Hi, three robotics labs want an arm from us this term, and I'd like the first units on their benches as soon as we can build them. It's a modular seven-axis robot arm for research and teaching: the joints are self-contained units, so a student can swap a dead one with hex keys, without opening it. Count on about 50 arms a year. It has to hold 1.5 kg at full stretch for as long as an experiment lasts, and reach at least 0.8 m from the shoulder to the tool. Arm and foot together should stay under 7 kg so one person can lift them into place.

People will work right beside it, so every joint must measure its own torque and give a little when bumped. If someone hits stop or the power fails, it should come to rest within a second. After that it may sink, but no faster than about 20° a second. At 36 V I want 180° a second at the base and 90° at the shoulder and elbow. The base turns 180° each way, the elbow folds at least 140° each way, and the tool roll never runs out of turns. It's indoors on a bench, with one power lead and one network lead going in and no control cabinet. The labs build on 25 mm series T-slot profile (6.5 mm slots at 25 mm pitch), so the foot must fit that. Their grippers bolt to a 50 mm flange with eight M5 on a 35 mm circle.

For making it, we have our own mills, lathes and printers. Around us are sheet-metal, casting, moulding, extrusion and gear firms, finishers, a board assembler and the usual catalogue suppliers.

# The design

**What the brief asks of the joints**

The payload weighs 1.5 × 9.81 = 14.7 N. I plan for a lever of 0.93 m, so it asks 13.7 N m of the shoulder. I estimate 3.9 kg of arm beyond the shoulder, centred 0.5 m out, which adds 19 N m. The shoulder therefore holds about 33 N m. With the forearm held out sideways, elbow and arm roll each see about 12 N m. The wrist pitch sees about 3 N m.

**1. Two sizes of one joint unit**

All joints share one layout: motor, gears, spring, sensors and board in one case, with a hollow output. A thick unit, 45 mm high, gives up to 18 N m rated and 38 N m peak, of which the controller allows 30. A slim one, 31 mm high, serves the wrist, because every 100 g out there costs the shoulder 0.1 × 9.81 × 0.85 = 0.8 N m. All hubs carry the gripper's pattern of threads.

**2. Two thick units share the shoulder**

One thick unit gives about half of what the shoulder needs. A third, larger unit would mean another case, gear set and motor for one axis. Instead two thick units face outward on one axis and drive a yoke of two cheeks and a bridge. Together they give 36 N m rated and, without the controller's cap, 76 N m peak. The cheeks reach 80 mm from the axis because the units' tails sweep 74.7 mm from it and the bridge must pass over them.

Only the right cheek is dowelled to the bridge. The left one settles on its hub before its screws are tightened, so the yoke does not strain the bearings.

**3. An elbow that folds past the upper arm**

A fork elbow keeps both links in line, but the links then meet early when it folds. I put the forearm beside the upper arm, with the tube axes 85 mm apart, which allows 160° each way. The wrist units step back across, so the wrist yaw axis lies 6 mm from the upper arm's centreline and the offset hardly loads the roll joint.

Reach is 95 + 45 + 325 + 325 = 790 mm to the wrist pitch axis, and 115 mm more to the tool roll axis.

**4. Spur gears wrapped round a cable bore**

A hollow strain-wave set at 100:1 would leave 38 / (100 × 0.7) = 0.54 N m to the motor. That motor would be a wide ring, with no room left for board and sockets. Five spur meshes at 1,483:1 need only 0.037 N m, which an 18 mm outer-rotor motor gives at 2.5 A.

- Changing only the first mesh gives 753:1 for the base and two wrist joints, and 281:1 for the tool roll.
- At 38 N m the last mesh carries 38 / 0.028 = 1,360 N on teeth of module 0.8 and 8.4 mm width. That is about 600 MPa at the root, so the gears are case-hardened 16MnCr5.
- The arm roll gets the slow grade. The middle grade's 8 N m would not hold the 12 N m sideways load.
- At 18 N m the motor makes 17.3 mN m. Its 18 mm stack loses (17.3 / 12.2)² = 2.0 W, which goes through the gear plate into the finned case. A 12 mm stack would lose (17.3 / 10)² = 3.0 W.

**5. A spring that measures torque**

Motor current says little about output torque behind five meshes. A strain-gauge hub measures well but hardly yields. I put a stack of flat spiral leaves between output gear and hub, with a magnet ring and sensor on each side. Their difference is the torque. Each leaf gives 71 N m a radian, so six twist 38 / 426 rad = 5.1° at peak. Dowels meet the ends of slots at 5.3°.

**6. One bearing takes the side loads**

The hub runs in a crossed roller bearing, 50 × 61 × 5 mm. A 76 N m tilt on the base unit loads it with 2 × 76 / 0.0555 = 2.7 kN, of 4 kN static. The gear runs on its own ball bearing on the hub's tube, so tilt does not pass through the spring.

**7. Tubes and clamps**

The links are 31.75 × 0.9 mm 6061 tube, 300 mm long. Each weighs 71 g, so carbon would save little and need bonded ends. About 24 N m at the lower clamp gives 24,000 / 654 = 37 MPa in the plain wall, and about three times that beside a 2 mm hole.

Each end lies in a saddle under a cap with four M5. At 2 N m they pull about 8 kN together, which holds 0.15 × 8,000 × π × 0.0159 = 60 N m of twist. A 2 mm dowel sets length and angle.

**8. Stopping without friction brakes**

A friction brake in every joint needs length that the cases do not have. When the controller lets go, a transistor on each board loads the motor's windings instead. This slows the arm but cannot hold it.

**9. Leads through the joints**

One power and one network lead run from unit to unit, through 15 mm bores and the tubes. At the shoulder they pass outside in three P-clips. Power leads plug into a tee at each unit, so a socket carries only its own unit's current. Boots are tied to an anchor on the case. No lead crosses the tool roll, so it turns endlessly.

**Making 50 a year**

- *Milled 6061-T6:* cases, covers, brackets, adapters and caps. No tooling, and changes are easy after the first users. Pockets have cutter-sized corners.
- *Turned:* 7075-T6 hubs and clamp rings; acetal bushes and spacers.
- *Turned, hobbed, hardened and ground:* pinion shafts and output gears. Wheels are separate and pressed on, so every pinion can be cut freely.
- *Laser-cut from hardened strip:* spring leaves and bearing plates, with no later heat treatment to warp them.
- *Printed:* PA12 domes, bezels and lead anchors; white resin lamp windows.
- *Sawn:* T-slot rail and tubes.
- *Bought:* motors with pinions, bearings, bushes, magnets, connectors, leads, screws and dowels.

**Assembly and service**

1. Build each unit from the floor up: board, fast gears, motor on its plate, fourth gear. Then lower in the cover with hub, spring and output gear.
2. Screw the base plate under the first unit, lay the shoulder's leads in its slot, and fix it to the rail. Screw a bench bracket to each long side of the rail.
3. Fit the shoulder units on their uprights, then the cheeks, then the bridge with the roll unit.
4. Add upper tube, elbow, forearm and wrist.
5. Thread and plug the leads, network first in each bore, tie them, and close the domes.

To change a unit, take off any dome over it, cut its ties, unplug it, draw the leads out of its bore and undo its M5 screws. The base unit also means lifting its plate off the rail, a shoulder unit freeing its cheek from the bridge, and the roll and elbow units taking a tube out.

**Check against the brief**

- *1.5 kg at full stretch:* about 33 N m against 36 rated, which leaves 3 / 14.7 = 0.2 m for a load whose centre stands out from the tool face. Not shown yet, as those 3 N m rest on the estimated 3.9 kg: the drawn arm's mass and centre must be added up, and the heating worked out and tested. Each upright has a tapped lug for a gas spring, which could take part of the load. The thick units' 18 mm stack makes the difference: at 33 N m each shoulder motor loses 2.0 × (33 / 36)² = 1.7 W, where a 12 mm stack would lose 2.5 W and be rated for only 32 N m a pair.
- *Reach 0.8 m:* met, 0.9 m.
- *Under 7 kg:* not shown yet. The budget is 5.59 kg; the pieces as drawn add up to about 6.4 kg. That leaves 0.6 kg for the leads and the boards' components, which must still be counted.
- *Base 180°/s:* 36 × 655 / 753 rpm = 188°/s unloaded. At rated torque the windings cost the motor 1.55 W / 0.0152 N m = 102 rad/s, or 8°/s at the hub, which leaves 180. *Shoulder and elbow 90°/s:* 95°/s unloaded. Here they cost 2.0 W / 0.0173 N m = 116 rad/s, or 4.5°/s at the hub, which leaves about 91. Neither speed is certain, as the sums leave out losses in the bridge and leads, and the motor's friction and tolerance. These must be reckoned in, and the motors wound for more rpm a volt if they fall short. A 12 mm stack wound for 630 rpm/V would give the shoulder only 86 at its rated torque.
- *Ranges:* met at base (180°), elbow (160°) and tool roll. With the elbow folded, the wrist must be steered clear of the roll unit.
- *Torque sensing and give:* met in layout; calibration to be tested.
- *Rest within a second, slow sinking:* estimated 0.8 s at the base, at most 0.9 s and then 15°/s at the shoulder. A 12 mm stack wound for 630 rpm/V would take 0.7 s, 0.5 s and 14°/s. The longer rotor adds 0.29 kg mm² at the motor. That is 753² × 0.29 / 10⁶ = 0.16 kg m² at the base and 2 × 1,483² × 0.29 / 10⁶ = 1.3 kg m² at the shoulder, on top of at least 1.5 × 0.93² + 3.9 × 0.5² = 2.3 kg m² of payload and arm. So the base takes 0.7 × (655 / 630)² × 2.46 / 2.3 = 0.8 s. With the gears' losses, the shoulder brakes with 62 N m instead of 64, against 33 of weight. It takes up to 0.5 × 31 / 29 × 655 / 630 × 3.6 / 2.3 = 0.9 s and sinks at 14 × (655 / 630)² = 15°/s. To be tested, at the other joints too.
- *T-slot foot, gripper face, two leads, no cabinet:* met. The foot is 25 mm series profile with 6.5 mm slots, and its brackets' bench holes are 25 mm apart. The last hub is 50 mm across, 45 on its flat face, with eight M5 on a 35 mm circle. The 36 V supply, with its fuse and stop button, stands on the bench and is not part of the arm.
- *Swap with hex keys:* narrowly missed, as it also takes a cutter and new ties. Releasable ties must replace them. Most are 4.8 mm wide, and the lead plug's boot has only 4.5 mm between its latch and its end, so longer boots and the leads' way round them must still be worked out. The model below has the plain ties.
- *First units this term:* no date can be given until the gear, motor and lead makers have named their delivery times and the open points here are settled.

Weak spots that stay open:

- The spring's hexagon on the gear has only 0.85 mm of wall. If it yields, a leaf drops to about 63 N m a radian and the stop takes over at 6 × 63 × 0.0925 = 35 N m, below peak. The controller therefore caps thick units at 30 N m, so that the spring still measures and gives. The wall's stress must be worked out before release, and the wall thickened if it yields. When the controller lets go at full speed, a shoulder spring sees up to an estimated 37 N m and may still reach the slots' ends.
- If the fourth shaft breaks, the forearm drops unbraked. A 6 mm neck above its pinion would see an estimated 770 MPa at peak, so it is 8 mm thick: 770 × (6 / 8)³ = 325 MPa. The shaft's 4 mm journals and its 6 mm lower neck must still be checked at peak. Until then peaks must be short, and the arm can't be released.
- Play in the last mesh alone is 0.06 / 28 rad = 0.12°, or 2 mm at the tool.
- A powered gripper needs its own lead, which then limits the roll. The labs must be asked whether theirs are powered; if so, the tool roll needs a slip ring.
- The cases are not sealed, and the rail must be fixed to the bench. Loose, it tips over when the arm stretches out, so two brackets hold it down, one on each long side. A tilt of 76 N m across the rail's 50 mm lifts one of them with 76 / 0.05 = 1,520 N. Two tongues in the rail's slot take that, and the 6 mm foot sees 1,520 × 12.5 / 234 = 81 MPa. Its two M5 bench screws get 1.3 kN each, less than the 2 kN that they pull at 2 N m. These four screws must come in the box, with nuts for the labs' slots; the model doesn't have them yet.

design.py (build123d, millimetres) builds the pieces and their assembly, and ends with product, the parts list, where each made piece names the folder of its shop programs. Its other words: bodies: what moves as one, the first standing still; joins: how the copies of a body hold; joints: a tree, each at 0 in the pose drawn; couples: gears, screws, belts and cables; cables: drawn only; order: each copy with the way it comes from, and how far; show: about six seconds of the product at work; stands: false if it is held, hung or bolted down; mounted: what a wall, door or bench holds; carries: the load of its use; yearly: how many are made in a year; spec: the ratings, loads, sizes and flows of such a product; drives: what moves each axis; tools: tool points with their payload. Part 1 of 3:

FILE: design.py
"""Seven-axis modular arm: eight series-elastic actuators, a double shoulder, two tubes and an offset wrist."""
from collections import defaultdict, namedtuple
from functools import cache
from math import acos, atan2, cos, degrees, dist, hypot, pi, radians, sin, sqrt, tan

from build123d import *


def polar(radius, angle, centre=(0, 0)):
    return (centre[0] + radius * cos(radians(angle)), centre[1] + radius * sin(radians(angle)))


def bearing_of(a, b):
    """The direction from a to b, in degrees."""
    return degrees(atan2(b[1] - a[1], b[0] - a[0]))


def meet(a, ra, b, rb):
    """The point ra from a and rb from b, to the right of the line from a to b."""
    d = dist(a, b)
    return polar(ra, bearing_of(a, b) - degrees(acos((ra**2 + d**2 - rb**2) / (2 * ra * d))), a)


# ---------------------------------------------------------------- arm
BASE_TURN, SHOULDER_LEAN, ROLL_TURN, ELBOW_BEND, WRIST_PITCH, WRIST_YAW = -5, 34, 7.5, 98, 41, 90
LINK = 325  # hub of the roll axis to the elbow, and elbow to wrist
RAIL_L, RAIL_W, RAIL_H = 305, 50, 25  # 25 mm series T-slot profile
SLOT_W, SLOT_LIP, SLOT_DEEP, SLOT_ROOM, RAIL_WEB, RAIL_BORE = 6.5, 2.2, 8, 14, 2.2, 5.2
RAIL_LINES, RAIL_LINE_W, RAIL_LINE_DEEP = (5.5, 9.5), 1, 0.3  # guide lines, from the middle of each slot
BRACKET_AT, BRACKET_L, BRACKET_T, BRACKET_TOP, BRACKET_OUT, BRACKET_TONGUE = 75, 50, 6, 9, 30, (17, 16, 1.8)  # bench brackets; the tongues' middle, length and depth
PLATE_L, PLATE_T, PLATE_CORNER, CABLE_SLOT = 100, 6, 1.5, 14
PLATE_POCKET_X, PLATE_POCKET, PLATE_POCKET_DEEP = 39.5, (15, 17), 4.5  # under the ends, between the rail's screws
PLATE_BOLTS = [(x, y) for x in (-43, 43) for y in (-RAIL_H / 2, RAIL_H / 2)]
SHOULDER_HALF, SHOULDER_Z = 37, 52.5  # backs of the two shoulder actuators; their axis above the base hub
FOOT_W, FOOT_T, FOOT_CORNER, FOOT_SEAT = 52, 8, 6, 4
FOOT_BOLT_X, FOOT_BOLT_Y = 30.5, 14
UPRIGHT_T, UPRIGHT_R, UPRIGHT_EDGE, UPRIGHT_BACK, UPRIGHT_KNEE = 13, 31.5, 4, 25, (-39, -17)
LUG_AT, LUG_R, LUG_T = (-44.5, -35), 9.5, 7  # tapped lug for an optional gas spring, from the shoulder axis
TOE_R, TOE_L, TOE_W, TOE_LAND, FUNNEL_R = 12, 11, 36, 1, (13, 22.5)
YOKE_W, CHEEK_T, CHEEK_L, CHEEK_EDGE, CHEEK_SEAT, CHEEK_BORE, CHEEK_MOUTH = 50, 12, 80, 6.5, 6.5, 24, 4.5
CHEEK_POCKET, CHEEK_POCKET_DEEP, CHEEK_POCKET_EDGE = ((9.5, 73, 3.2), (0, 29, 6)), 7, 2.5  # x, y and radius of its upper corners and its tip
CHEEK_THREAD, CHEEK_HOLE = 11.5, 13.5
BRIDGE_T, BRIDGE_EDGE, BRIDGE_BOLT_Y = 15, 2, 17.5
BRIDGE_POCKET_X, BRIDGE_POCKET, BRIDGE_POCKET_DEEP, POCKET_CORNER = 53, (56, 45), 4, 6  # shallow, as the bridge works in torsion; the shoulder's leads pass under them
SEAT_R, SEAT_T, CABLE_HOLE = 31, 5, 20  # a disc that carries an actuator by its back
SEAT_HOLE, SEAT_RECESS = 38, 4.5  # opening or recess inside the circle of its screws
TUBE_D, TUBE_WALL, TUBE_START, TUBE_AXIS = 31.75, 0.9, 12.5, 20  # drawn 1 1/4 inch tube
TUBE_L = LINK - 2 * TUBE_START
TUBE_HOLE_D, TUBE_HOLE_PITCH, TUBE_HOLE_COUNT = 2, 25, 10
TUBE_LINE_L, TUBE_LINE_W, TUBE_LINE_DEEP = 49, 1, 0.1  # engraved; it lines up with the split of the clamp
TUBE_HOLES = [TUBE_L / 2 + (k - (TUBE_HOLE_COUNT - 1) / 2) * TUBE_HOLE_PITCH for k in range(TUBE_HOLE_COUNT)]
CLAMP_L, CLAMP_W, CLAMP_GAP, CAP_H, CAP_EDGE, CAP_SEAT = 23, 48, 1, 18, 10, 7.5
CLAMP_END = TUBE_START + CLAMP_L
CLAMP_BOLTS = [(TUBE_START + CLAMP_L / 2 + x, y) for x in (-6, 6) for y in (-19.75, 19.75)]
INLINE_BACK, INLINE_SEAT, HUB_SEAT_R, HUB_SEAT_T, SADDLE_BLEND, SADDLE_EDGE = 23.5, 5, 24, 8, 20, 9
SADDLE_TOP = TUBE_AXIS - CLAMP_GAP / 2
SADDLE_SUNK, SADDLE_ROOM = 4, 12.2  # height of the heads of the two screws under the tube, and the bore that they go down
RIB_TOE, RIB_TOP, RIB_Y, RIB_BLEND = -5, 11, 20.4, 2  # two ribs tie the case adapter's saddle to its foot, inside the dowels and under the leads
OPENING_FRONT_R, OPENING_REAR_R = 12, 6.5  # corners of the opening in that foot
DOME_WALL, DOME_PLAY, DOME_SEAT, DOME_BOSS = 1.8, 0.2, 4, 7
LARGE_DOME = [(0, 0, 33.5), (8, 0, 33.5), (16, 1, 32), (24, 3, 29), (31, 6, 24.5), (36, 9.5, 19), (40, 12.5, 10)]  # height, shift toward the tube, radius
SMALL_DOME = [(0, 0, 26.2), (8, 0, 26.4), (16, 1.5, 26), (24, 4.5, 24.5), (31, 8, 21.5), (36, 11, 17), (40, 12.5, 9)]
LARGE_DOME_SCREWS = [polar(28.3, a) for a in (96, 180, 264)]
SMALL_DOME_SCREWS = [polar(20.5, a) for a in (120, 240)]
LARGE_DOME_WINDOW, SMALL_DOME_WINDOW = (1, 8, 27, 8), (-1, -8, 24, 7)  # from x, from and to z, corner radius
WRIST_OUT, WRIST_ACROSS, WRIST_T, WRIST_HALF, WRIST_CORNER, WRIST_FACET, WRIST_EDGE = 40, 44, 7, 27, 9, 4, 2
GUSSET_T, GUSSET_ROOT, TALL_GUSSET, LOW_GUSSET = 5, 6.2, ((-15, 7), (10, 33.5), (37, 53)), ((0, 7), (37, 23))
BASE_SUNK = 1  # heads under the base plate, so that a full diameter of thread holds
M5_FREE, M5_HEAD, M5_SINK, M5_DRILL, M5_THREAD, M5_HOLE = 5.5, 9, 11.4, 4.2, 9.5, 11
LEAD = 0.3  # lead-in of seats and bores
PIN_D, PIN_IN, PIN_HOLE, SHORT_PIN_IN, SHORT_PIN_HOLE = 3, 4, 4.7, 3, 3.7  # dowels that locate the arm's pieces on each other
DOWEL_PRESS = 0.02  # the holes that hold 3 mm dowels are reamed with undersize dowel reamers; all dowels are set with retaining compound
FOOT_PIN_Y, CHEEK_PIN_X, CHEEK_PIN_Z = 19.5, 9, 2.8
TUBE_PIN_D, TUBE_PIN_AT, TUBE_PIN_OUT = 2, 25, 2  # a dowel in each saddle sets the link's length and twist
FINGER_HOLE, FINGER_HOLE_Y = 18, 6  # in the bridge, under the latch of the roll actuator's lower network plug
CLAMP_MOUTH = 0.6

# ---------------------------------------------------------------- actuator: back on z = 0, output along +z, tail along +x
Size = namedtuple("Size", "name height fin_foot fin_ramp sill springs gear_w wheel_w motor_l")
SLIM = Size("Slim", 31, 4, 5, 5.5, 2, 3.5, 3, 10.5)
THICK = Size("Thick", 45, 8, 1, 9, 6, 8.4, 7.2, 22.5)
CASE_R, TAIL_X, TAIL_R, LOBE_X, LOBE_R, NOTCH_Y, WALL = 33.5, 73, 20, 47.5, 15, -3.5, 1.8
HUB_PROUD, COVER_T, COVER_EDGE, COVER_SKIN, COVER_SEAT, HUB_GAP = 1.5, 3.5, 2.5, 1.3, 1.5, 0.3
BOSS_R, BACK_EDGE, HUB_GAP_EDGE = 2.5, 0.5, 0.3
TICK_DEEP, HUB_TICK, COVER_TICK = 0.25, (20, 23), (28, 31.5)  # V-grooves, from radius to radius, which line up at the joint's zero
RIM_BOSSES = [polar(34.3, a) for a in (117, 154, -154, -117)] + [(16, 34)]
INNER_BOSSES = [(17, -30), (44.7, -7.3), (49, 29.6)]
COVER_DOWEL, DOWEL_OUT, DOWEL_HOLE, COVER_CUTTER_R, COVER_RIM = (44, 30), 2, 4.6, 2.1, 1.5
COVER_THREAD, COVER_HOLE, POST_THREAD, POST_HOLE = 7.2, 8, 4.7, 5.5
FIN_T, FIN_H, FIN_PITCH, FIN_END, FIN_RAMP = 1.4, 3, 3.5, 0.8, 5
FIN_ROWS = [(90, 0, 7), (90, -33.5, 8), (135.5, 0, 4), (180, 0, 7), (224.5, 0, 4), (270, 14, 15)]  # way they face, middle of the row, count
WINDOW_X, PINHOLE_D, PINHOLE_Y, PINHOLE_UP, TONGUE, INSERT_PLAY = 51.6, 1, 11, 6, 1, 0.1
MOUNT_HOLES = [polar(26, 67.5 + 45 * k) for k in range(6)]
HUB_HOLES = [polar(17.5, 22.5 + 45 * k) for k in range(8)]
CASE_PINS, CASE_PIN_OUT = [(0, -22), (0, 22)], 3.3  # two dowels through the floor locate the board inside and the bracket outside
HUB_DOWELS = [(0, -17.5), (0, 17.5)]  # in the thick hubs
HUB_PIN_HOLES, HUB_PIN_D, HUB_PIN_DEEP = [polar(10, 45 * k) for k in range(8)], 1.6, 2.5
HUB_D, HUB_FACE_D, HUB_COLLAR_D, HUB_RECESS_D, HUB_RECESS, BORE = 50, 45, 52.4, 26, 3.5, 15
BACK_RECESS_D, BACK_RECESS, BACK_HOLE_D, BACK_HOLE = 24, 1, 2.4, 2
LIP_R = 1.5  # the leads enter over this rounded lip of the case, and keep off the end of the turning tube
FLOOR, LOBE_FLOOR, SHELF, BEZEL_SILL, GEAR_ROOM_R, MOUNT_BOSS_R, CUTTER_R = 2.6, 1.4, 5.5, 4, 30, 4.2, 4.1
LEDGE_T, UNDERCUT_R = 2.5, 32  # under its ledge the finned wall is thin
LEDGE_ENDS, PIN_ROOM, PIN_ROOM_DEEP = (19.5, 14), (48.5, 70.3, -1, 14), 1  # x up to which the wall carries the bearing plate, on the motor's side and the other; room under the sockets' pins
RETAINER_T, RETAINER_BORE, RETAINER_RIM, RETAINER_LUG_R, RETAINER_PLAY, SHIM_T = 2, 56.4, 1.6, 2.9, 0.15, 0.2  # bearing plate and shim
RETAINER_BOLTS, RETAINER_THREAD, RETAINER_HOLE = [polar(*p) for p in ((34.2, -11), (38.2, 15.6), (34.2, 52))], 4.8, 5.6
RING_D, RING_B, RING_PITCH, RING_ROLLER = 61, 5, 55.5, 2  # crossed roller bearing 50 x 61 x 5
SPIGOT_D, SPIGOT_H, RING_STEP_D = 64, 3.5, 57
KEEPER_D, KEEPER_BORE, KEEPER_LIP, KEEPER_SPIGOT, KEEPER_PLAY, ARM_RELIEF = 54.6, 34, 1.2, 1, 0.06, 0.3  # clamp ring under the bearing's inner ring
KEEPER_BOLTS, KEEPER_SINK, KEEPER_SUNK = [polar(21, a + half) for half in (0, 180) for a in (81, 137)], 6.9, 0.1  # between the spring's screws, which also hold it
BALL_D, BALL_OD, BALL_B, TUBE_STEP_D, TUBE_END, BEARING_PRESS = 17, 26, 5, 19, 3, 0.012  # 6803 under the output gear
RING_NIP, RING_PRESS = 0.03, 0.01  # the shim is picked and the clamp ring faced to the bearing's width, for this squeeze; both rings are also set with retaining compound
SPRING_D, SPRING_T, SPRING_RING_R, SPRING_PAD_R, SPRING_GAP = 53, 1.5, 13.3, 19, 0.4
SPRING_INSIDE = [(15.2, -63), (16.2, -52), (15.9, -37), (15, -17), (14.7, 6), (14.9, 30), (16.7, 53), (20.9, 77), (22.9, 101), (22.6, 125), (20.9, 148), (19.9, 165)]  # radius and angle along an arm's edges
SPRING_OUTSIDE = [(13, -122), (17.2, -98), (21.7, -75), (21.7, -60), (20.3, -40), (18.1, -17), (17, 6), (16.6, 30), (18.4, 53), (22.6, 77), (25, 101), (26.1, 125), (25.8, 148), (25.8, 165)]
SPRING_BOLT_R, SPRING_PAD = 22, (178.5, 194.5, 210.5, 226.5)  # dowel, screw, screw, dowel
SPRING_DOWELS, SPRING_BOLTS = [[polar(SPRING_BOLT_R, a + half) for half in (0, 180) for a in angles] for angles in (SPRING_PAD[::3], SPRING_PAD[1:3])]
SPRING_BOLT_D, SPRING_BOLT_FREE, SPRING_DOWEL_D, SPRING_DOWEL_IN, SPRING_DOWEL_PLAY = 3, 3.2, 4, 4.2, 0.02  # these dowels lie close under the bearing's seat, so they are bonded and not pressed
SPRING_THREAD, SPRING_HOLE = 5.25, 6
STOP_TWIST, STOP_SLOT = 5.3, 6  # the spring's dowels meet the ends of two slots in the gear just past peak torque
HEX_FLATS, HEX_D, HEX_BORE, HEX_CORNER, HEX_PRESS, BALL_RELIEF = 21.2, 23.6, 19.5, 1.6, 0.02, (22, 0.4)  # the leaves are pressed on the output gear's ground hexagon
SLEEVE_L, SLEEVE_SUNK, SLEEVE_PLAY, SLEEVE_MOUTH = 7, 0.2, 0.06, 1.2
GEAR_SLEEVE_D, GEAR_RIM_D, GEAR_WEB, BALL_WEB = 29, 50.4, 2, 2
WEB_HOLE_D, WEB_HOLES = 8, [polar(20, sum(SPRING_PAD) / 4 + side + a) for side in (-90, 90) for a in (-30, 0, 30)]
Magnet = namedtuple("Magnet", "bore d z high")
HUB_MAGNET, GEAR_MAGNET, TURN_MAGNET, GLUE_PLAY, SPACER_D = Magnet(17, 24, 5.8, 2.5), Magnet(28.5, 40, 6.4, 2.5), Magnet(6.1, 10, 6.6, 3), 0.1, 19.5

Mesh = namedtuple("Mesh", "module pinion wheel shift")
FIRST_MESH = {"Slow": Mesh(0.3, 10, 51, 0.4), "Middle": Mesh(0.3, 17, 44, 0.2), "Fast": Mesh(0.3, 31, 30, 0)}
SECOND, THIRD, FOURTH, LAST = Mesh(0.3, 12, 54, 0.3), Mesh(0.4, 13, 52, 0.3), Mesh(0.5, 13, 51, 0.3), Mesh(0.8, 17, 70, 0)
BACKLASH, PRESSURE_ANGLE, PRESS, RUN, END_PLAY = 0.03, 20, 0.03, 0.03, 0.1


def span(mesh):
    return mesh.module * (mesh.pinion + mesh.wheel) / 2


MOTOR_AT, MOTOR_D, MOTOR_SHAFT, MOTOR_PILOT, MOTOR_BASE, MOTOR_ROOM, MOTOR_ROOM_R = (35, -22), 18, 2, 10.2, 3, 0.4, 1
SHAFT_4 = polar(span(LAST), 31)
SHAFT_3 = polar(span(FOURTH), -71, SHAFT_4)
SHAFT_2 = polar(span(THIRD), -95.5, SHAFT_3)
SHAFT_1 = meet(SHAFT_2, span(SECOND), MOTOR_AT, span(FIRST_MESH["Slow"]))
MOTOR_BOLT_R, MOTOR_BOLT_ANGLE = 6.8, 57
MOTOR_BOLTS = [polar(MOTOR_BOLT_R, MOTOR_BOLT_ANGLE + a, MOTOR_AT) for a in (0, 180)]
Bush = namedtuple("Bush", "bore d length flange flange_t")
SMALL_BUSH, MIDDLE_BUSH, LARGE_BUSH = Bush(2, 4, 2, 5, 0.5), Bush(3, 4.5, 3.25, 7, 0.75), Bush(4, 5.5, 3.25, 9, 0.75)
BUSH_BOSS_R, BUSH_ROOM, FLANGE_PLAY, BUSH_RIB = 3.85, 0.6, 0.2, 2.5
GEAR_GAP = 0.5  # between faces that pass over each other; the end play of two shafts leaves 0.3 of it
BUSH_TOP, FLANGE_ROOM_R = SHELF + SMALL_BUSH.flange_t, LARGE_BUSH.flange / 2 + FLANGE_PLAY
WHEEL_3_Z, WHEEL_3_W, WHEEL_2_W, WHEEL_1_W = BUSH_TOP + END_PLAY, 3, 1.9, 1.6
WHEEL_2_Z = WHEEL_4_Z = WHEEL_3_Z + WHEEL_3_W + GEAR_GAP
WHEEL_1_Z = WHEEL_2_Z + WHEEL_2_W + GEAR_GAP
LARGE_BUSH_Z, MIDDLE_BUSH_Z = BUSH_TOP - LARGE_BUSH.flange_t, WHEEL_3_Z - GEAR_GAP - MIDDLE_BUSH.flange_t
SEAT_1, SEAT_2, SEAT_3, SEAT_4, SMALL_NECK, NECK_2, NECK_3, NECK_4 = 3, 3.5, 5, 9, 2.9, 4.2, 5.5, 6
UPPER_NECK_4, NECK_BLEND = 8, 1  # the neck above the last pinion, and the radius between them
WHEEL_PRESS = {SEAT_1: 0.012, SEAT_2: 0.014, SEAT_3: 0.02, SEAT_4: 0.03}  # ground seats, 0.4 % tight at most, set with retaining compound
GEAR_PLATE_Z = WHEEL_1_Z + WHEEL_1_W + GEAR_GAP + SMALL_BUSH.flange_t
GEAR_PLATE_T, GEAR_PLATE_TOP_Y, GEAR_PLATE_POSTS = 2, -6.5, [(23, -28.5), (43.6, -15)]
PAD_T, BOARD_T, BOARD_PLAY, BOARD_BORE = 0.5, 1.2, 0.4, 18
BOARD_Z = FLOOR + PAD_T
BOARD_TOP = BOARD_Z + BOARD_T
BOARD_SCREWS = [(0, -26.6), (0, 26.6), (67.6, 16)]
JACK_X, JACK_W, JACK_L, JACK_H = 56.5, 15.8, 16, 23  # two plain low-profile RJ45 (IEC 60603-7), each 11.5 high, back to back; their transformers are on the board
RJ45_W, RJ45_H, RJ45_LATCH, RJ45_DEEP, RJ45_Z = 11.9, 6.9, (6.3, 2), 11, (10.9, 20.7)
BEZEL_SLOT_W, BEZEL_TOP_X = 0.9, (LOBE_X + 0.5, TAIL_X - 3.5)  # the slot below the power socket; from and to where the bezel reaches up into the cover
POWER_X, POWER_W, POWER_L, POWER_PIN, POWER_Z = 67.3, 5.2, 11, 3.6, (15, 19.2)  # two-pole latching socket, 4.2 pitch
PEGS, PEG_L, PEG_PLAY = {"jack": [(JACK_X - 5.7, 2, 3.2), (JACK_X + 5.7, 2, 3.2)], "power": [(POWER_X, 1.2, 2.4)]}, 2.2, 0.1  # x, y and hole of the sockets' pegs
MOTOR_SOCKET_AT, MOTOR_SOCKET, MOTOR_KEY, MOTOR_PLUG_H = (46, 17.5), (4, 14.4, 4), 1.4, 12  # eight poles, 1.5 pitch; the plug's boot lifts its lead clear of the fourth wheel
PLUG_OUT, CATCH = 9, 0.5  # how far a plug stands out, and the barb of its latch
SOCKET_FACE = NOTCH_Y + WALL
BOOT_Z, BOOT_GAP, BOOT_CORNER, NETWORK_OUT, TEE_OUT, TEE_W, TEE_Z = (6.2, 25.4), 0.1, 2, 15.3, 18, 8, (10, 19)  # the plugs' boots; heights of the tee's lead and its inlet
INLET, INLET_IN, INLET_OUT, WAIST, WAIST_OUT = (5.2, 10.2), 6, 8, 0.8, 5.4  # latching two-pole plug, 15 A and 30 A peak; depth and place of the groove round its boot
ANCHOR_T, ANCHOR_Y, ANCHOR_FOOT, ANCHOR_SCREWS, ANCHOR_THREAD, ANCHOR_HOLE = 3, (-18.5, -5), 0.4, [(-15.5, 2.6), (-8.5, 2.6)], 5.8, 6.6  # holds the boots on the notch's wall; y and z of its screws
TIE_Y, TIE_W, TIE_T, TIE_PLAY = -14.5, 2.5, 0.9, 0.3
NETWORK_D, POWER_D, MOTOR_LEAD_D, NETWORK_BEND, POWER_BEND, MOTOR_LEAD_BEND = 3, 5, 2.2, 12, 15.5, 6.8  # leads and their bending radii
Clip = namedtuple("Clip", "bore reach")  # P-clips: one grips the supply cord, the others guide two leads and let them twist
CORD_CLAMP, LEAD_GUIDE, CLIP_X, CLIP_W, CLIP_T = Clip(POWER_D, 9), Clip(9.5, 11), 90, 10, 1.5
GUIDE_Z, GUIDE_DOWN, GUIDE_THREAD, GUIDE_HOLE = 5.5, 6, 8.5, 10  # the guide's screw in the rear edge of each upright

CENTRE_LOW = (Align.CENTER, Align.CENTER, Align.MIN)
CENTRE_HIGH = (Align.CENTER, Align.CENTER, Align.MAX)


def seam(size):
    return size.height - HUB_PROUD - COVER_T


def ring_z(size):
    """Underside of the output bearing."""
    return seam(size) - SPIGOT_H


def hub_z(size):
    """Underside of the hub's disc, on which the clamp ring seats."""
    return ring_z(size) + KEEPER_SPIGOT


def spring_top(size):
    return ring_z(size) - KEEPER_LIP - ARM_RELIEF


def gear_top(size):
    return spring_top(size) - size.springs * SPRING_T - SPRING_GAP


def ball_z(size):
    return gear_top(size) - BALL_WEB - BALL_B


def ledge_z(size):
    return ring_z(size) - RETAINER_T


# ---------------------------------------------------------------- shared sketches and features
def block(x0, x1, y0, y1, radius=0):
    with BuildSketch() as plan:
        with Locations(((x0 + x1) / 2, (y0 + y1) / 2)):
            RectangleRounded(x1 - x0, y1 - y0, radius) if radius else Rectangle(x1 - x0, y1 - y0)
    return plan.sketch


def polygon(points):
    with BuildSketch() as plan:
        with BuildLine():
            Polyline(*points, close=True)
        make_face()
    return plan.sketch


def belt(*circles):
    """The outline of a belt round circles (x, y, radius) listed anticlockwise; a radius of 0 is a corner."""
    ways = [bearing_of(a, b) - degrees(acos((a[2] - b[2]) / dist(a[:2], b[:2]))) for a, b in zip(circles, circles[1:] + circles[:1])]
    with BuildSketch() as plan:
        with BuildLine():
            for k, (here, there) in enumerate(zip(circles, circles[1:] + circles[:1])):
                if here[2]:
                    CenterArc(here[:2], here[2], ways[k - 1], (ways[k] - ways[k - 1]) % 360)
                Line(polar(here[2], ways[k], here), polar(there[2], ways[k], there))
        make_face()
    return plan.sketch


def as_milled(plan, radius):
    """What a cutter of that radius reaches of a pocket."""
    with BuildSketch() as pocket:
        add(plan)
        offset(amount=-radius)
        offset(amount=radius)
    return pocket.sketch


def at_z(z, plan):
    return Pos(0, 0, z) * plan


def turned(profile):
    """A ring or shaft from its half section, as (diameter, z)."""
    with BuildPart() as piece:
        revolve(Plane.XZ * polygon([(d / 2, z) for d, z in profile]), Axis.Z)
    return piece.part


def ring(bore, d, z0, z1):
    return turned([(bore, z0), (d, z0), (d, z1), (bore, z1)])


def blind(d, depth, drill=None, drilled=None):
    """A blind hole down from z = 0; a thread of d is drilled deeper at its core size."""
    drill, drilled = drill or d, drilled or depth
    steps = [(d, -depth), (drill, -depth)] if drill < d else []
    return turned([(0, 0), (d, 0), *steps, (drill, -drilled), (0, -drilled - drill / 2 * tan(radians(20)))])


def seat(d, depth):
    """A flat-bottomed seat down from z = 0, with its lead-in."""
    return turned([(0, 0), (d + 2 * LEAD, 0), (d, -LEAD), (d, -depth), (0, -depth)])


def dowel_hole(depth, play=-DOWEL_PRESS):
    """A reamed hole down from z = 0: a press fit, or with play a slip fit."""
    return turned([(0, 0), (PIN_D + play + 2 * LEAD, 0), (PIN_D + play, -LEAD), (PIN_D + play, -depth), (0, -depth)])


def mouth(z):
    """The chamfer where a tube enters its clamp along z."""
    return turned([(0, z - CLAMP_MOUTH), (TUBE_D, z - CLAMP_MOUTH), (TUBE_D + 2 * CLAMP_MOUTH, z), (0, z)])


def tick(inner, outer):
    """A V-groove down from z = 0, between two radii on -x."""
    with BuildPart() as groove:
        extrude(Plane.YZ.offset(-inner) * polygon([(-TICK_DEEP, 0), (0, -TICK_DEEP), (TICK_DEEP, 0)]), outer - inner, dir=(-1, 0, 0))
    return groove.part


def teeth(module, count, shift=0):
    """An involute gear's outline, with a tooth on +x."""
    pitch, angle = module * count / 2, radians(PRESSURE_ANGLE)
    base, tip, root = pitch * cos(angle), pitch + module * (1 + shift), pitch - module * (1.25 - shift)
    thick = module * (pi / 2 + 2 * shift * tan(angle)) - BACKLASH

    def half(radius):
        roll = acos(min(base / radius, 1))
        return degrees(thick / 2 / pitch + tan(angle) - angle - tan(roll) + roll)

    start = base if base > root + 0.1 * module else root
    with BuildSketch() as outline:
        with BuildLine():
            for k in range(count):
                middle = 360 * k / count
                for side in (-1, 1):
                    ThreePointArc(*[polar(r, middle + side * half(r)) for r in (start, 0.6 * start + 0.4 * tip, tip)])
                    if start > root:
                        Line(polar(root, middle + side * half(start)), polar(start, middle + side * half(start)))
                Line(polar(tip, middle - half(tip)), polar(tip, middle + half(tip)))
                Line(polar(root, middle + half(start)), polar(root, middle + 360 / count - half(start)))
        make_face()
    return outline.sketch


def tip_d(module, count, shift):
    return module * (count + 2 + 2 * shift)


# ---------------------------------------------------------------- actuator housing
@cache
def case_plan(inset=0):
    """Round at the output, with a long lobe for the sockets and a short one for the motor."""
    r, tail, lobe, notch = CASE_R - inset, TAIL_X - inset, LOBE_X - inset, NOTCH_Y + inset
    with BuildSketch() as plan:
        with BuildLine():
            CenterArc((0, 0), r, 90, 180)
            Line((0, -r), (LOBE_X - LOBE_R, -r))
            CenterArc((LOBE_X - LOBE_R, LOBE_R - CASE_R), LOBE_R - inset, -90, 90)
            Polyline((lobe, LOBE_R - CASE_R), (lobe, notch), (tail, notch), (tail, CASE_R - TAIL_R))
            CenterArc((TAIL_X - TAIL_R, CASE_R - TAIL_R), TAIL_R - inset, 0, 90)
            Line((TAIL_X - TAIL_R, r), (0, r))
        make_face()
    return plan.sketch


def wall_at(way, across):
    """How far out the wall stands, in the way that a row of fins faces."""
    x = {90: -across, 270: across}.get(way, -abs(across))
    corner = x - (LOBE_X - LOBE_R) if way == 270 else 0
    return sqrt(CASE_R**2 - x**2) if x < 0 else CASE_R - LOBE_R + sqrt(LOBE_R**2 - corner**2) if corner > 0 else CASE_R


def fins():
    """Each fin: the way it faces, its place across that way, and the wall there."""
    for way, middle, count in FIN_ROWS:
        for k in range(count):
            across = middle + (k - (count - 1) / 2) * FIN_PITCH
            yield way, across, wall_at(way, across)


def groove_floors():
    """Each groove where the wall is round: its way, its two sides and its floor, which is flat."""
    half = (FIN_PITCH - FIN_T) / 2
    for way, across in sorted({(way, across + side * FIN_PITCH / 2) for way, across, _ in fins() for side in (-1, 1)}):
        sides = [across - half, across + half]
        heights = [wall_at(way, side) for side in sides]
        if 0.05 < abs(heights[0] - heights[1]) < 1:
            for x, y in [polar(hypot(*boss), bearing_of((0, 0), boss) - way) for boss in RIM_BOSSES]:
                if x > 0 and abs(y - across) < FIN_PITCH / 2 + BOSS_R:  # the last groove runs out against a boss
                    sides.append(y)
                    heights.append(x + sqrt(max(BOSS_R**2 - (abs(y - across) - half) ** 2, 0)))
            yield way, min(sides), max(sides), max(heights) + 0.05


def fin_outline(size):
    """(height above the wall, z) along a fin's crest."""
    return [(FIN_END, size.fin_foot), (FIN_H, size.fin_foot + size.fin_ramp), (FIN_H, seam(size) - FIN_RAMP), (FIN_END, seam(size))]


@cache
def gear_room(posts=False):
    """The inside of the case, above the gear plate's posts or between them."""
    with BuildSketch() as room:
        add(case_plan(WALL))
        add(block(-2 * CASE_R, LEDGE_ENDS[0], -CASE_R, 0) + block(-2 * CASE_R, LEDGE_ENDS[1], 0, CASE_R), mode=Mode.SUBTRACT)
        Circle(GEAR_ROOM_R)
        with Locations(MOTOR_AT):
            Circle(MOTOR_D / 2 + MOTOR_ROOM)
        with Locations(*INNER_BOSSES, COVER_DOWEL, *(GEAR_PLATE_POSTS if posts else [])):
            Circle(BOSS_R - 0.1, mode=Mode.SUBTRACT)
    return as_milled(room.sketch, CUTTER_R)


@cache
def board_well():
    """The recess for the board: a ring round the bore, a neck between the two large bushes, and the tail."""
    with BuildSketch() as well:
        add(gear_room())
        add(polygon([(MOUNT_HOLES[-1][0], -CASE_R), (TAIL_X, -CASE_R), (TAIL_X, SOCKET_FACE), (SHAFT_3[0], SOCKET_FACE), SHAFT_2, SHAFT_1, MOUNT_HOLES[-1]]), mode=Mode.SUBTRACT)
        with Locations(SHAFT_1, SHAFT_2):
            Circle(SMALL_BUSH.d / 2 + 2, mode=Mode.SUBTRACT)
        add(polygon([MOUNT_HOLES[0], SHAFT_4, *[(x, y + BUSH_RIB) for x, y in (SHAFT_4, MOUNT_HOLES[0])]]), mode=Mode.SUBTRACT)  # a rib ties the last bush to a mounting screw
        for spot in MOUNT_HOLES:
            with Locations(Location((*spot, 0), (0, 0, bearing_of((0, 0), spot)))):
                SlotCenterPoint((5, 0), (0, 0), 2 * MOUNT_BOSS_R, mode=Mode.SUBTRACT)
        with Locations(SHAFT_3, SHAFT_4):
            Circle(BUSH_BOSS_R, mode=Mode.SUBTRACT)
    return as_milled(well.sketch, CUTTER_R - 0.05)


@cache
def lobe_well():
    """Lightens the floor under the motor."""
    with BuildSketch() as well:
        add(gear_room(True))
        offset(amount=-0.5)
        add(block(SHAFT_1[0], TAIL_X, -CASE_R, SHAFT_2[1]), mode=Mode.INTERSECT)
        with Locations(SHAFT_1, SHAFT_2, (LOBE_X - ANCHOR_HOLE + 2, ANCHOR_SCREWS[0][0])):
            Circle(SMALL_BUSH.d / 2 + 2, mode=Mode.SUBTRACT)
    return as_milled(well.sketch, CUTTER_R)


LOWER_BUSHES = [(SMALL_BUSH, [SHAFT_1], SHELF), (MIDDLE_BUSH, [SHAFT_2], MIDDLE_BUSH_Z), (LARGE_BUSH, [SHAFT_3, SHAFT_4], LARGE_BUSH_Z)]  # with the height of the flange's underside


def back_mouth():
    """Half section of the recess in the back and of the bore through the floor."""
    with BuildSketch() as section:
        add(block(0, BACK_RECESS_D / 2, 0, BACK_RECESS) + block(0, BORE / 2, 0, FLOOR))
        fillet(section.vertices().sort_by_distance((BORE / 2, BACK_RECESS))[0], LIP_R)
    return section.sketch


def make_case(size):
    top = seam(size)
    with BuildPart() as case:
        extrude(case_plan(), top)
        with Locations(*RIM_BOSSES):
            Cylinder(BOSS_R, top, align=CENTRE_LOW)
        chamfer([e for e in case.edges().group_by(Axis.Z)[0] if abs(e.center().Y - NOTCH_Y) > 0.1], BACK_EDGE)
        blade = Plane.XZ * polygon([(-1, size.fin_foot), *fin_outline(size), (-1, top)])
        extrude([(Rot(0, 0, way) * Pos(wall, across) * blade).face() for way, across, wall in fins()], FIN_T / 2, both=True)
        floors = [Rot(0, 0, way) * block(floor - FIN_H, floor, *sides).face() for way, *sides, floor in groove_floors()]
        extrude([at_z(size.fin_foot, floor) for floor in floors], top - size.fin_foot)
        extrude(at_z(GEAR_PLATE_Z, gear_room()), top, mode=Mode.SUBTRACT)
        extrude(at_z(SHELF, gear_room(True)), top, mode=Mode.SUBTRACT)
        extrude(at_z(FLOOR, board_well()), top, mode=Mode.SUBTRACT)
        extrude(at_z(LOBE_FLOOR, lobe_well()), top, mode=Mode.SUBTRACT)
        with Locations((0, 0, SHELF)):
            Cylinder(UNDERCUT_R, ledge_z(size) - LEDGE_T - SHELF, align=CENTRE_LOW, mode=Mode.SUBTRACT)
        extrude(at_z(FLOOR, block(*PIN_ROOM, CUTTER_R)), -PIN_ROOM_DEEP, mode=Mode.SUBTRACT)
        with Locations((0, 0, top)):  # takes the cover's spigot; its ledge carries the bearing plate
            add(seat(SPIGOT_D, top - ledge_z(size)), mode=Mode.SUBTRACT)
        extrude(at_z(size.sill, block(WINDOW_X, TAIL_X + 1, NOTCH_Y - 1, CASE_R + 1)), top, mode=Mode.SUBTRACT)  # for the lamp window
        extrude(at_z(BEZEL_SILL, block(LOBE_X, TAIL_X - WALL, NOTCH_Y - 1, NOTCH_Y + 8)), top, mode=Mode.SUBTRACT)  # for the bezel
        revolve(Plane.XZ * back_mouth(), Axis.Z, mode=Mode.SUBTRACT)
        with Locations(*MOUNT_HOLES):
            Cylinder(5 / 2, SHELF, align=CENTRE_LOW, mode=Mode.SUBTRACT)
        with Locations(*BOARD_SCREWS):
            Cylinder(2 / 2, FLOOR, align=CENTRE_LOW, mode=Mode.SUBTRACT)
        with Locations(*[(*p, top) for p in RIM_BOSSES + INNER_BOSSES]):
            add(blind(2, COVER_THREAD, 1.6, COVER_HOLE), mode=Mode.SUBTRACT)
        with Locations(*[(*p, GEAR_PLATE_Z) for p in GEAR_PLATE_POSTS]):
            add(blind(2, POST_THREAD, 1.6, POST_HOLE), mode=Mode.SUBTRACT)
        with Locations((*COVER_DOWEL, top)):
            add(blind(2, 6 - DOWEL_OUT, 1.9, DOWEL_HOLE), mode=Mode.SUBTRACT)
        with Locations(*[Location((*p, 0), (180, 0, 0)) for p in RIM_BOSSES + INNER_BOSSES[:1]]):
            add(blind(BACK_HOLE_D, BACK_HOLE), mode=Mode.SUBTRACT)
        with Locations(*CASE_PINS):
            Cylinder((PIN_D - DOWEL_PRESS) / 2, FLOOR, align=CENTRE_LOW, mode=Mode.SUBTRACT)
        with Locations(*[Location((LOBE_X, *p), (0, 90, 0)) for p in ANCHOR_SCREWS]):
            add(blind(2.5, ANCHOR_THREAD, 2.05, ANCHOR_HOLE), mode=Mode.SUBTRACT)
        for bush, shafts, z in LOWER_BUSHES:
            with Locations(*[(*p, z) for p in shafts]):
                if z < SHELF:
                    Cylinder(FLANGE_ROOM_R, SHELF - z, align=CENTRE_LOW, mode=Mode.SUBTRACT)
                add(seat(bush.d, bush.length + BUSH_ROOM), mode=Mode.SUBTRACT)
    return case.part


@cache
def make_slim_case():
    return make_case(SLIM)


@cache
def make_thick_case():
    return make_case(THICK)


@cache
def cover_spigot(play=RUN):
    """Holds the output bearing, and on the tail's side the two large bushes and the screws of the bearing plate."""
    first, middle, last = [(*p, RETAINER_LUG_R) for p in RETAINER_BOLTS]
    third, fourth = [(*p, FLANGE_ROOM_R + RETAINER_RIM) for p in (SHAFT_3, SHAFT_4)]
    with BuildSketch() as spigot:
        Circle(SPIGOT_D / 2 - play)
        add(belt((0, 0, HUB_D / 2 - 5), first, third, middle, fourth, last))
        fillet([v for v in spigot.vertices() if abs(hypot(v.X, v.Y) - SPIGOT_D / 2 + play) < 0.01 and abs(v.Y) > 1], COVER_CUTTER_R)
    return spigot.sketch


@cache
def cover_room():
    """Rooms over the sockets and over the motor, which leave a rim round the spigot."""
    with BuildSketch() as room:
        add(case_plan(COVER_EDGE + 0.1))
        add(offset(cover_spigot(), 0.2, mode=Mode.PRIVATE), mode=Mode.SUBTRACT)
        Circle(SPIGOT_D / 2 + COVER_RIM, mode=Mode.SUBTRACT)
        with Locations(*INNER_BOSSES, COVER_DOWEL):
            Circle(BOSS_R + 1, mode=Mode.SUBTRACT)
    sockets = (room.sketch & block(SHAFT_3[0], TAIL_X, SOCKET_FACE, CASE_R)).faces().sort_by(SortBy.AREA)[-1] + block(*BEZEL_TOP_X, NOTCH_Y - 3 * COVER_CUTTER_R, SOCKET_FACE + JACK_L)
    motor = room.sketch & block(INNER_BOSSES[0][0], LOBE_X, -CASE_R, INNER_BOSSES[1][1])
    return as_milled(sockets, COVER_CUTTER_R) + as_milled(motor, COVER_CUTTER_R)


MOTOR_FACE = GEAR_PLATE_Z + GEAR_PLATE_T
MOTOR_CEILING = MOTOR_FACE + SLIM.motor_l + MOTOR_ROOM - seam(SLIM)
COVER_SHOULDER = RING_B + SHIM_T - RING_NIP - SPIGOT_H


@cache
def make_cover():
    """Its seam lies on z = 0."""
    low, ceiling, opening = -SPIGOT_H, COVER_T - COVER_SKIN, HUB_COLLAR_D + 2 * HUB_GAP
    with BuildPart() as cover:
        extrude(case_plan(), COVER_T)
        chamfer([e for e in cover.edges().group_by(Axis.Z)[-1] if abs(e.center().Y - NOTCH_Y) > 0.1], COVER_EDGE)
        with Locations(*RIM_BOSSES):
            Cylinder(BOSS_R, COVER_SEAT, align=CENTRE_LOW)
        extrude(cover_room(), ceiling, dir=(0, 0, 1), mode=Mode.SUBTRACT)
        with BuildPart(mode=Mode.SUBTRACT) as motor_room:
            with Locations(MOTOR_AT):
                Cylinder(MOTOR_D / 2 + MOTOR_ROOM, MOTOR_CEILING, align=CENTRE_LOW)
            fillet(motor_room.edges().group_by(Axis.Z)[-1], MOTOR_ROOM_R)
        extrude(cover_spigot(), low, dir=(0, 0, 1))
        add(turned([(0, low), (RING_D + 2 * LEAD, low), (RING_D, low + LEAD), (RING_D, COVER_SHOULDER), (RING_STEP_D, COVER_SHOULDER), (RING_STEP_D, ceiling), (opening, ceiling),
                    (opening, COVER_T - HUB_GAP_EDGE), (opening + 2 * HUB_GAP_EDGE, COVER_T), (0, COVER_T)]), mode=Mode.SUBTRACT)
        with Locations(*[Location((*p, low), (180, 0, 0)) for p in RETAINER_BOLTS]):
            add(blind(2.5, RETAINER_THREAD, 2.05, RETAINER_HOLE), mode=Mode.SUBTRACT)
        with Locations(*[Location((*p, low), (180, 0, 0)) for p in (SHAFT_3, SHAFT_4)]):
            add(seat(LARGE_BUSH.d, LARGE_BUSH.length + BUSH_ROOM), mode=Mode.SUBTRACT)
        with Locations(COVER_DOWEL):
            Cylinder((2 + RUN) / 2, DOWEL_OUT + 0.6, align=CENTRE_LOW, mode=Mode.SUBTRACT)
        with Locations(*RIM_BOSSES, *INNER_BOSSES):
            Cylinder(2.2 / 2, COVER_T, align=CENTRE_LOW, mode=Mode.SUBTRACT)
            with Locations((0, 0, COVER_SEAT)):
                Cylinder(BOSS_R + 0.1, COVER_T, align=CENTRE_LOW, mode=Mode.SUBTRACT)
        add(at_z(COVER_T, tick(*COVER_TICK)), mode=Mode.SUBTRACT)
    return cover.part


@cache
def make_bearing_plate():
    """A full steel seat under the output bearing's outer ring: it lies on the case's ledge, and over the gear train it is screwed to the cover."""
    with BuildPart() as plate:
        with BuildSketch():
            add(cover_spigot(RETAINER_PLAY))
            Circle(RETAINER_BORE / 2, mode=Mode.SUBTRACT)
            for radius, spots in ((FLANGE_ROOM_R, (SHAFT_3, SHAFT_4)), (2.7 / 2, RETAINER_BOLTS)):
                with Locations(*spots):
                    Circle(radius, mode=Mode.SUBTRACT)
        extrude(amount=RETAINER_T, dir=(0, 0, 1))
    return plate.part


@cache
def make_lead_anchor():
    """Screwed to the wall of the notch."""
    with BuildPart() as anchor:
        with BuildSketch(Plane.YZ.offset(LOBE_X)):
            add(block(*ANCHOR_Y, ANCHOR_FOOT, BOOT_Z[1], 1))
            with Locations(*ANCHOR_SCREWS):
                Circle(2.7 / 2, mode=Mode.SUBTRACT)
        extrude(amount=ANCHOR_T)
        way = TIE_Y - TIE_W / 2 - TIE_PLAY, TIE_Y + TIE_W / 2 + TIE_PLAY, BOOT_Z[0] - TIE_T - TIE_PLAY
        extrude(Plane.YZ.offset(LOBE_X) * block(*way, BOOT_Z[1]), TIE_T + TIE_PLAY, mode=Mode.SUBTRACT)
        extrude(Plane.YZ.offset(LOBE_X) * block(*way, BOOT_Z[0]), ANCHOR_T, mode=Mode.SUBTRACT)
    return anchor.part


def make_window(size):
    """The status lamp shines through this band; a pinhole vents the case."""
    with BuildPart() as window:
        with BuildSketch(Plane.XY.offset(size.sill)):
            add(case_plan())
            add(case_plan(WALL - INSERT_PLAY), mode=Mode.SUBTRACT)
            add(block(WINDOW_X + INSERT_PLAY, TAIL_X + 1, SOCKET_FACE + 1, CASE_R + 1) + block(TAIL_X - WALL + INSERT_PLAY, TAIL_X + 1, NOTCH_Y - 1, SOCKET_FACE + 2), mode=Mode.INTERSECT)
        extrude(amount=seam(size) - size.sill)
        with BuildSketch(Plane.XY.offset(size.sill - TONGUE)):  # a tongue behind the case's rim
            add(case_plan(WALL + INSERT_PLAY))
            add(case_plan(WALL + INSERT_PLAY + TONGUE), mode=Mode.SUBTRACT)
            add(block(WINDOW_X + 5, TAIL_X, PINHOLE_Y + 9, CASE_R), mode=Mode.INTERSECT)
        extrude(amount=3 * TONGUE)
        with BuildSketch(Plane.XY.offset(size.sill)):
            add(case_plan(WALL / 2))
            add(case_plan(WALL + TONGUE / 2), mode=Mode.SUBTRACT)
            add(block(WINDOW_X + 5, TAIL_X, PINHOLE_Y + 9, CASE_R), mode=Mode.INTERSECT)
        extrude(amount=2 * TONGUE)
        with BuildSketch(Plane.YZ.offset(TAIL_X)):
            with Locations((PINHOLE_Y, size.sill + PINHOLE_UP)):
                Circle(PINHOLE_D / 2)
        extrude(amount=-2 * WALL, mode=Mode.SUBTRACT)
    return window.part


@cache
def make_slim_window():
    return make_window(SLIM)


@cache
def make_thick_window():
    return make_window(THICK)


def jack_mouths(play=0, barb=0):
    """Both RJ45 openings, latches outward, as (x, z)."""
    with BuildSketch() as mouths:
        for z, way in zip(RJ45_Z, (-1, 1)):
            with Locations((JACK_X, z)):
                Rectangle(RJ45_W + play, RJ45_H + play)
                with Locations((0, way * (RJ45_H + RJ45_LATCH[1] + barb) / 2)):
                    Rectangle(RJ45_LATCH[0] + play, RJ45_LATCH[1] + barb + play)
    return mouths.sketch


def make_bezel(size):
    left = POWER_X - POWER_W / 2
    with BuildPart() as bezel:
        with BuildSketch(Plane.XZ.offset(-NOTCH_Y)):
            add(block(LOBE_X + INSERT_PLAY, TAIL_X - WALL - INSERT_PLAY, BEZEL_SILL, seam(size)))
            add(block(BEZEL_TOP_X[0] + INSERT_PLAY, BEZEL_TOP_X[1] - INSERT_PLAY, BEZEL_SILL, seam(size) + COVER_T - COVER_SKIN - INSERT_PLAY))
            add(jack_mouths(2 * INSERT_PLAY, CATCH), mode=Mode.SUBTRACT)
            add(block(left, left + POWER_W, POWER_Z[0] - 2.6, POWER_Z[1] + 5.6), mode=Mode.SUBTRACT)
            add(block(left, left + BEZEL_SLOT_W, BEZEL_SILL + 1.5, POWER_Z[0]), mode=Mode.SUBTRACT)
        extrude(amount=INSERT_PLAY - WALL)
    return bezel.part


@cache
def make_slim_bezel():
    return make_bezel(SLIM)


@cache
def make_thick_bezel():
    return make_bezel(THICK)

# ---------------------------------------------------------------- output: hub, spring and gear
def hub_outside(size):
    """(diameter, z) from the end of the cable tube up to the face."""
    low, ball, collar, rim = hub_z(size), ball_z(size), ring_z(size) + RING_B - RING_NIP, size.height - HUB_PROUD
    tube = BALL_D - GLUE_PLAY
    return [(tube - 0.4, TUBE_END), (tube, TUBE_END + 0.2), (tube, ball - 0.3), (BALL_D + BEARING_PRESS, ball), (BALL_D + BEARING_PRESS, ball + BALL_B), (TUBE_STEP_D, ball + BALL_B), (TUBE_STEP_D, low),
            (HUB_D - 2 * LEAD, low), (HUB_D + RING_PRESS, low + LEAD), (HUB_D + RING_PRESS, collar), (HUB_COLLAR_D, collar), (HUB_COLLAR_D, rim), (HUB_D, rim), (HUB_FACE_D, size.height)]


def hub_inside(size):
    """(diameter, z) from the face down the bore."""
    floor = size.height - HUB_RECESS
    return [(HUB_RECESS_D + 1, size.height), (HUB_RECESS_D, size.height - 0.5), (HUB_RECESS_D, floor), (BORE + 1.4, floor), (BORE, floor - 0.7), (BORE, TUBE_END + 0.5), (BORE + 1, TUBE_END)]


@cache
def spring_pads():
    """Where the spring's arms end: they bear on the clamp ring, and are dowelled and screwed through it to the hub."""
    with BuildSketch() as pads:
        with PolarLocations(0, 2):
            SlotArc(Edge.make_circle((SPRING_D / 2 + SPRING_PAD_R) / 2, start_angle=SPRING_PAD[0], end_angle=SPRING_PAD[-1]), SPRING_D / 2 - SPRING_PAD_R)
    return pads.sketch


def keeper_section():
    """(diameter, z) from the pads round the outside to the spigot's face."""
    spigot, low = HUB_D - KEEPER_PLAY, -KEEPER_LIP - ARM_RELIEF
    return [(KEEPER_BORE, low), (KEEPER_D, low), (KEEPER_D, 0), (spigot, 0), (spigot, KEEPER_SPIGOT - LEAD), (spigot - 2 * LEAD, KEEPER_SPIGOT), (KEEPER_BORE, KEEPER_SPIGOT)]


@cache
def make_clamp_ring():
    """Its lip, at z = 0, holds the output bearing's inner ring all round against the hub's collar."""
    with BuildPart() as keeper:
        add(turned(keeper_section()))
        with BuildSketch(Plane.XY.offset(-KEEPER_LIP)):
            Circle(KEEPER_D)
            add(spring_pads(), mode=Mode.SUBTRACT)
        extrude(amount=-ARM_RELIEF, mode=Mode.SUBTRACT)
        for d, spots in ((SPRING_BOLT_FREE, SPRING_BOLTS), (SPRING_DOWEL_D + SPRING_DOWEL_PLAY, SPRING_DOWELS)):
            with Locations(*spots):
                Hole(d / 2)
        with Locations(*[Location((*p, -KEEPER_LIP), (180, 0, 0)) for p in KEEPER_BOLTS]):
            CounterSinkHole(SPRING_BOLT_FREE / 2, KEEPER_SINK / 2, counter_sink_angle=90)
    return keeper.part


def make_hub(size):
    with BuildPart() as hub:
        add(turned(hub_outside(size) + hub_inside(size)))
        with Locations(*[Location((*p, hub_z(size)), (180, 0, 0)) for p in SPRING_DOWELS]):
            add(blind(SPRING_DOWEL_D + SPRING_DOWEL_PLAY, SPRING_DOWEL_IN, SPRING_DOWEL_D - 0.1, SPRING_DOWEL_IN + 0.6), mode=Mode.SUBTRACT)
        with Locations(*[(*p, size.height) for p in HUB_HOLES]):
            Cylinder(5 / 2, size.height - hub_z(size), align=CENTRE_HIGH, mode=Mode.SUBTRACT)
            Cone(5 / 2, 5 / 2 + LEAD, LEAD, align=CENTRE_HIGH, mode=Mode.SUBTRACT)
        with Locations(*[(*p, size.height - HUB_RECESS) for p in HUB_PIN_HOLES]):
            add(blind(HUB_PIN_D, HUB_PIN_DEEP), mode=Mode.SUBTRACT)
        with Locations(*[Location((*p, hub_z(size)), (180, 0, 0)) for p in SPRING_BOLTS + KEEPER_BOLTS]):
            add(blind(SPRING_BOLT_D, SPRING_THREAD, 2.5, SPRING_HOLE), mode=Mode.SUBTRACT)
        add(at_z(size.height, tick(*HUB_TICK)), mode=Mode.SUBTRACT)
        if size is THICK:
            with Locations(*[(*p, size.height) for p in HUB_DOWELS]):
                add(dowel_hole(PIN_HOLE), mode=Mode.SUBTRACT)
    return hub.part


@cache
def make_slim_hub():
    return make_hub(SLIM)


@cache
def make_thick_hub():
    return make_hub(THICK)


def spacer_section(size):
    low, high = HUB_MAGNET.z + HUB_MAGNET.high, ball_z(size)
    return [(BALL_D + GLUE_PLAY, low), (SPACER_D, low), (SPACER_D, high), (BALL_D + GLUE_PLAY, high)]


@cache
def make_slim_spacer():
    """Between the gear's bearing and the hub magnet: it sets the magnet's gap to its sensor."""
    return turned(spacer_section(SLIM))


@cache
def make_thick_spacer():
    return turned(spacer_section(THICK))


@cache
def make_spring():
    """One leaf of the torque spring, a double spiral of hardened and tempered strip (yield 1200 MPa), whose arms are wide where they bend most.
    It gives 71 N m a radian."""
    first, last, outer = SPRING_PAD[0], SPRING_PAD[-1], SPRING_D / 2
    foot = polar(SPRING_RING_R, SPRING_INSIDE[0][1] + 3)
    with BuildSketch() as arm:
        with BuildLine():
            inside = Spline(*[polar(*p) for p in SPRING_INSIDE], polar(SPRING_PAD_R, first))
            CenterArc((0, 0), SPRING_PAD_R, first, last - first)
            TangentArc(polar(SPRING_PAD_R, last), polar(outer, last), tangent=polar(1, last + 90))
            CenterArc((0, 0), outer, first, last - first)
            Spline(*[polar(*p) for p in SPRING_OUTSIDE], polar(outer, first))
            Polyline(polar(*SPRING_OUTSIDE[0]), (0, 0), foot)
            TangentArc(inside @ 0, foot, tangent=-(inside % 0))
        make_face()
    with BuildSketch() as hexagon:
        RegularPolygon((HEX_FLATS - HEX_PRESS) / 2, 6, major_radius=False, rotation=30)
        fillet(hexagon.vertices(), HEX_CORNER)
    with BuildPart() as spring:
        with BuildSketch():
            Circle(SPRING_RING_R)
            with PolarLocations(0, 2):
                add(arm.sketch)
            add(hexagon.sketch, mode=Mode.SUBTRACT)
            for d, spots in ((SPRING_BOLT_FREE, SPRING_BOLTS), (SPRING_DOWEL_D + SPRING_DOWEL_PLAY, SPRING_DOWELS)):
                with Locations(*spots):
                    Circle(d / 2, mode=Mode.SUBTRACT)
        extrude(amount=SPRING_T, dir=(0, 0, 1))
    return spring.part


def hex_top(size):
    return spring_top(size) - SPRING_GAP / 2


def gear_blank(size, d):
    """(diameter, z) round the output gear's half section, with a rim of diameter d."""
    top = gear_top(size)
    web, under, spigot, low, shoulder = top - GEAR_WEB, top - size.gear_w, GEAR_MAGNET.bore - GLUE_PLAY, GEAR_MAGNET.z, GEAR_MAGNET.z + GEAR_MAGNET.high
    ball, relief = top - BALL_WEB, top - BALL_WEB + BALL_RELIEF[1]
    return [(BALL_OD + 0.6, low), (spigot, low), (spigot, shoulder), (GEAR_SLEEVE_D, shoulder), (GEAR_SLEEVE_D, web), (GEAR_RIM_D, web), (GEAR_RIM_D, under), (d, under), (d, top), (HEX_BORE, top),
            (HEX_BORE, relief), (BALL_RELIEF[0], relief), (BALL_RELIEF[0], ball), (BALL_OD - BEARING_PRESS, ball), (BALL_OD - BEARING_PRESS, ball_z(size)), (BALL_OD + 0.6, ball_z(size) - 0.6)]


@cache
def stop_slots():
    """The spring's screws and dowels swing in these slots, whose ends stop the dowels."""
    past = STOP_TWIST - degrees((STOP_SLOT - SPRING_DOWEL_D) / 2 / SPRING_BOLT_R)
    with BuildSketch() as slots:
        with PolarLocations(0, 2):
            SlotArc(Edge.make_circle(SPRING_BOLT_R, start_angle=SPRING_PAD[0] - past, end_angle=SPRING_PAD[-1] + past), STOP_SLOT)
    return slots.sketch


def make_output_gear(size):
    top = gear_top(size)
    with BuildPart() as gear:
        with BuildSketch(Plane.XY.offset(top)):
            add(teeth(LAST.module, LAST.wheel))
            Circle(GEAR_RIM_D / 2 + 0.5, mode=Mode.SUBTRACT)
        extrude(amount=-size.gear_w)
        add(turned(gear_blank(size, GEAR_RIM_D + 2)))
        with BuildPart() as hexagon:
            with BuildSketch(Plane.XY.offset(top)):
                RegularPolygon(HEX_FLATS / 2, 6, major_radius=False, rotation=30)
                Circle(HEX_D / 2, mode=Mode.INTERSECT)
            extrude(amount=hex_top(size) - top)
            chamfer(hexagon.edges().group_by(Axis.Z)[-1], LEAD)
            Cylinder(HEX_BORE / 2, hex_top(size), align=CENTRE_LOW, mode=Mode.SUBTRACT)
        extrude(at_z(top, stop_slots()), GEAR_WEB, dir=(0, 0, -1), mode=Mode.SUBTRACT)
        with Locations(*WEB_HOLES):
            Hole(WEB_HOLE_D / 2)
    return gear.part


@cache
def make_slim_output_gear():
    return make_output_gear(SLIM)


@cache
def make_thick_output_gear():
    return make_output_gear(THICK)


# ---------------------------------------------------------------- gear train
Shaft = namedtuple("Shaft", "mesh pinion bushes foot steps blend", defaults=[0])  # pinion: from z to z; bushes: lower and upper; foot: z of the lower shoulder; steps: (diameter, up to z) between the journals; blend: radius above the pinion


def tight(bore):
    return bore + WHEEL_PRESS[bore]


def shaft_1():
    return Shaft(SECOND, (WHEEL_2_Z - 0.2, WHEEL_1_Z), (SMALL_BUSH, SMALL_BUSH), WHEEL_3_Z, [(SMALL_NECK, WHEEL_1_Z), (tight(SEAT_1), GEAR_PLATE_Z - SMALL_BUSH.flange_t - END_PLAY)])


def shaft_2():
    return Shaft(THIRD, (WHEEL_3_Z, WHEEL_2_Z), (MIDDLE_BUSH, SMALL_BUSH), MIDDLE_BUSH_Z + MIDDLE_BUSH.flange_t + END_PLAY,
                 [(NECK_2, WHEEL_3_Z), (tight(SEAT_2), WHEEL_2_Z + WHEEL_2_W), (SMALL_NECK, GEAR_PLATE_Z - SMALL_BUSH.flange_t - END_PLAY)])


def shaft_3(size):
    wheel_top = WHEEL_3_Z + WHEEL_3_W
    return Shaft(FOURTH, (wheel_top, WHEEL_4_Z + size.wheel_w + 0.2), (LARGE_BUSH, LARGE_BUSH), WHEEL_3_Z, [(tight(SEAT_3), wheel_top), (NECK_3, ring_z(size) - LARGE_BUSH.flange_t - END_PLAY)])


def shaft_4(size):
    wheel_top = WHEEL_4_Z + size.wheel_w
    return Shaft(LAST, (wheel_top, gear_top(size) + 0.2), (LARGE_BUSH, LARGE_BUSH), WHEEL_3_Z, [(NECK_4, WHEEL_4_Z), (tight(SEAT_4), wheel_top), (UPPER_NECK_4, ring_z(size) - LARGE_BUSH.flange_t - END_PLAY)], NECK_BLEND)


def shaft_steps(shaft):
    """(diameter, from z, to z) of each step, journals included."""
    (lower, down), (upper, up) = [(bush.bore - RUN, bush.length + bush.flange_t) for bush in shaft.bushes]
    steps = [(lower, shaft.foot), *shaft.steps, (upper, shaft.steps[-1][1] + up)]
    return [(d, z0, z1) for (d, z1), z0 in zip(steps, [shaft.foot - down] + [z for _, z in steps])]
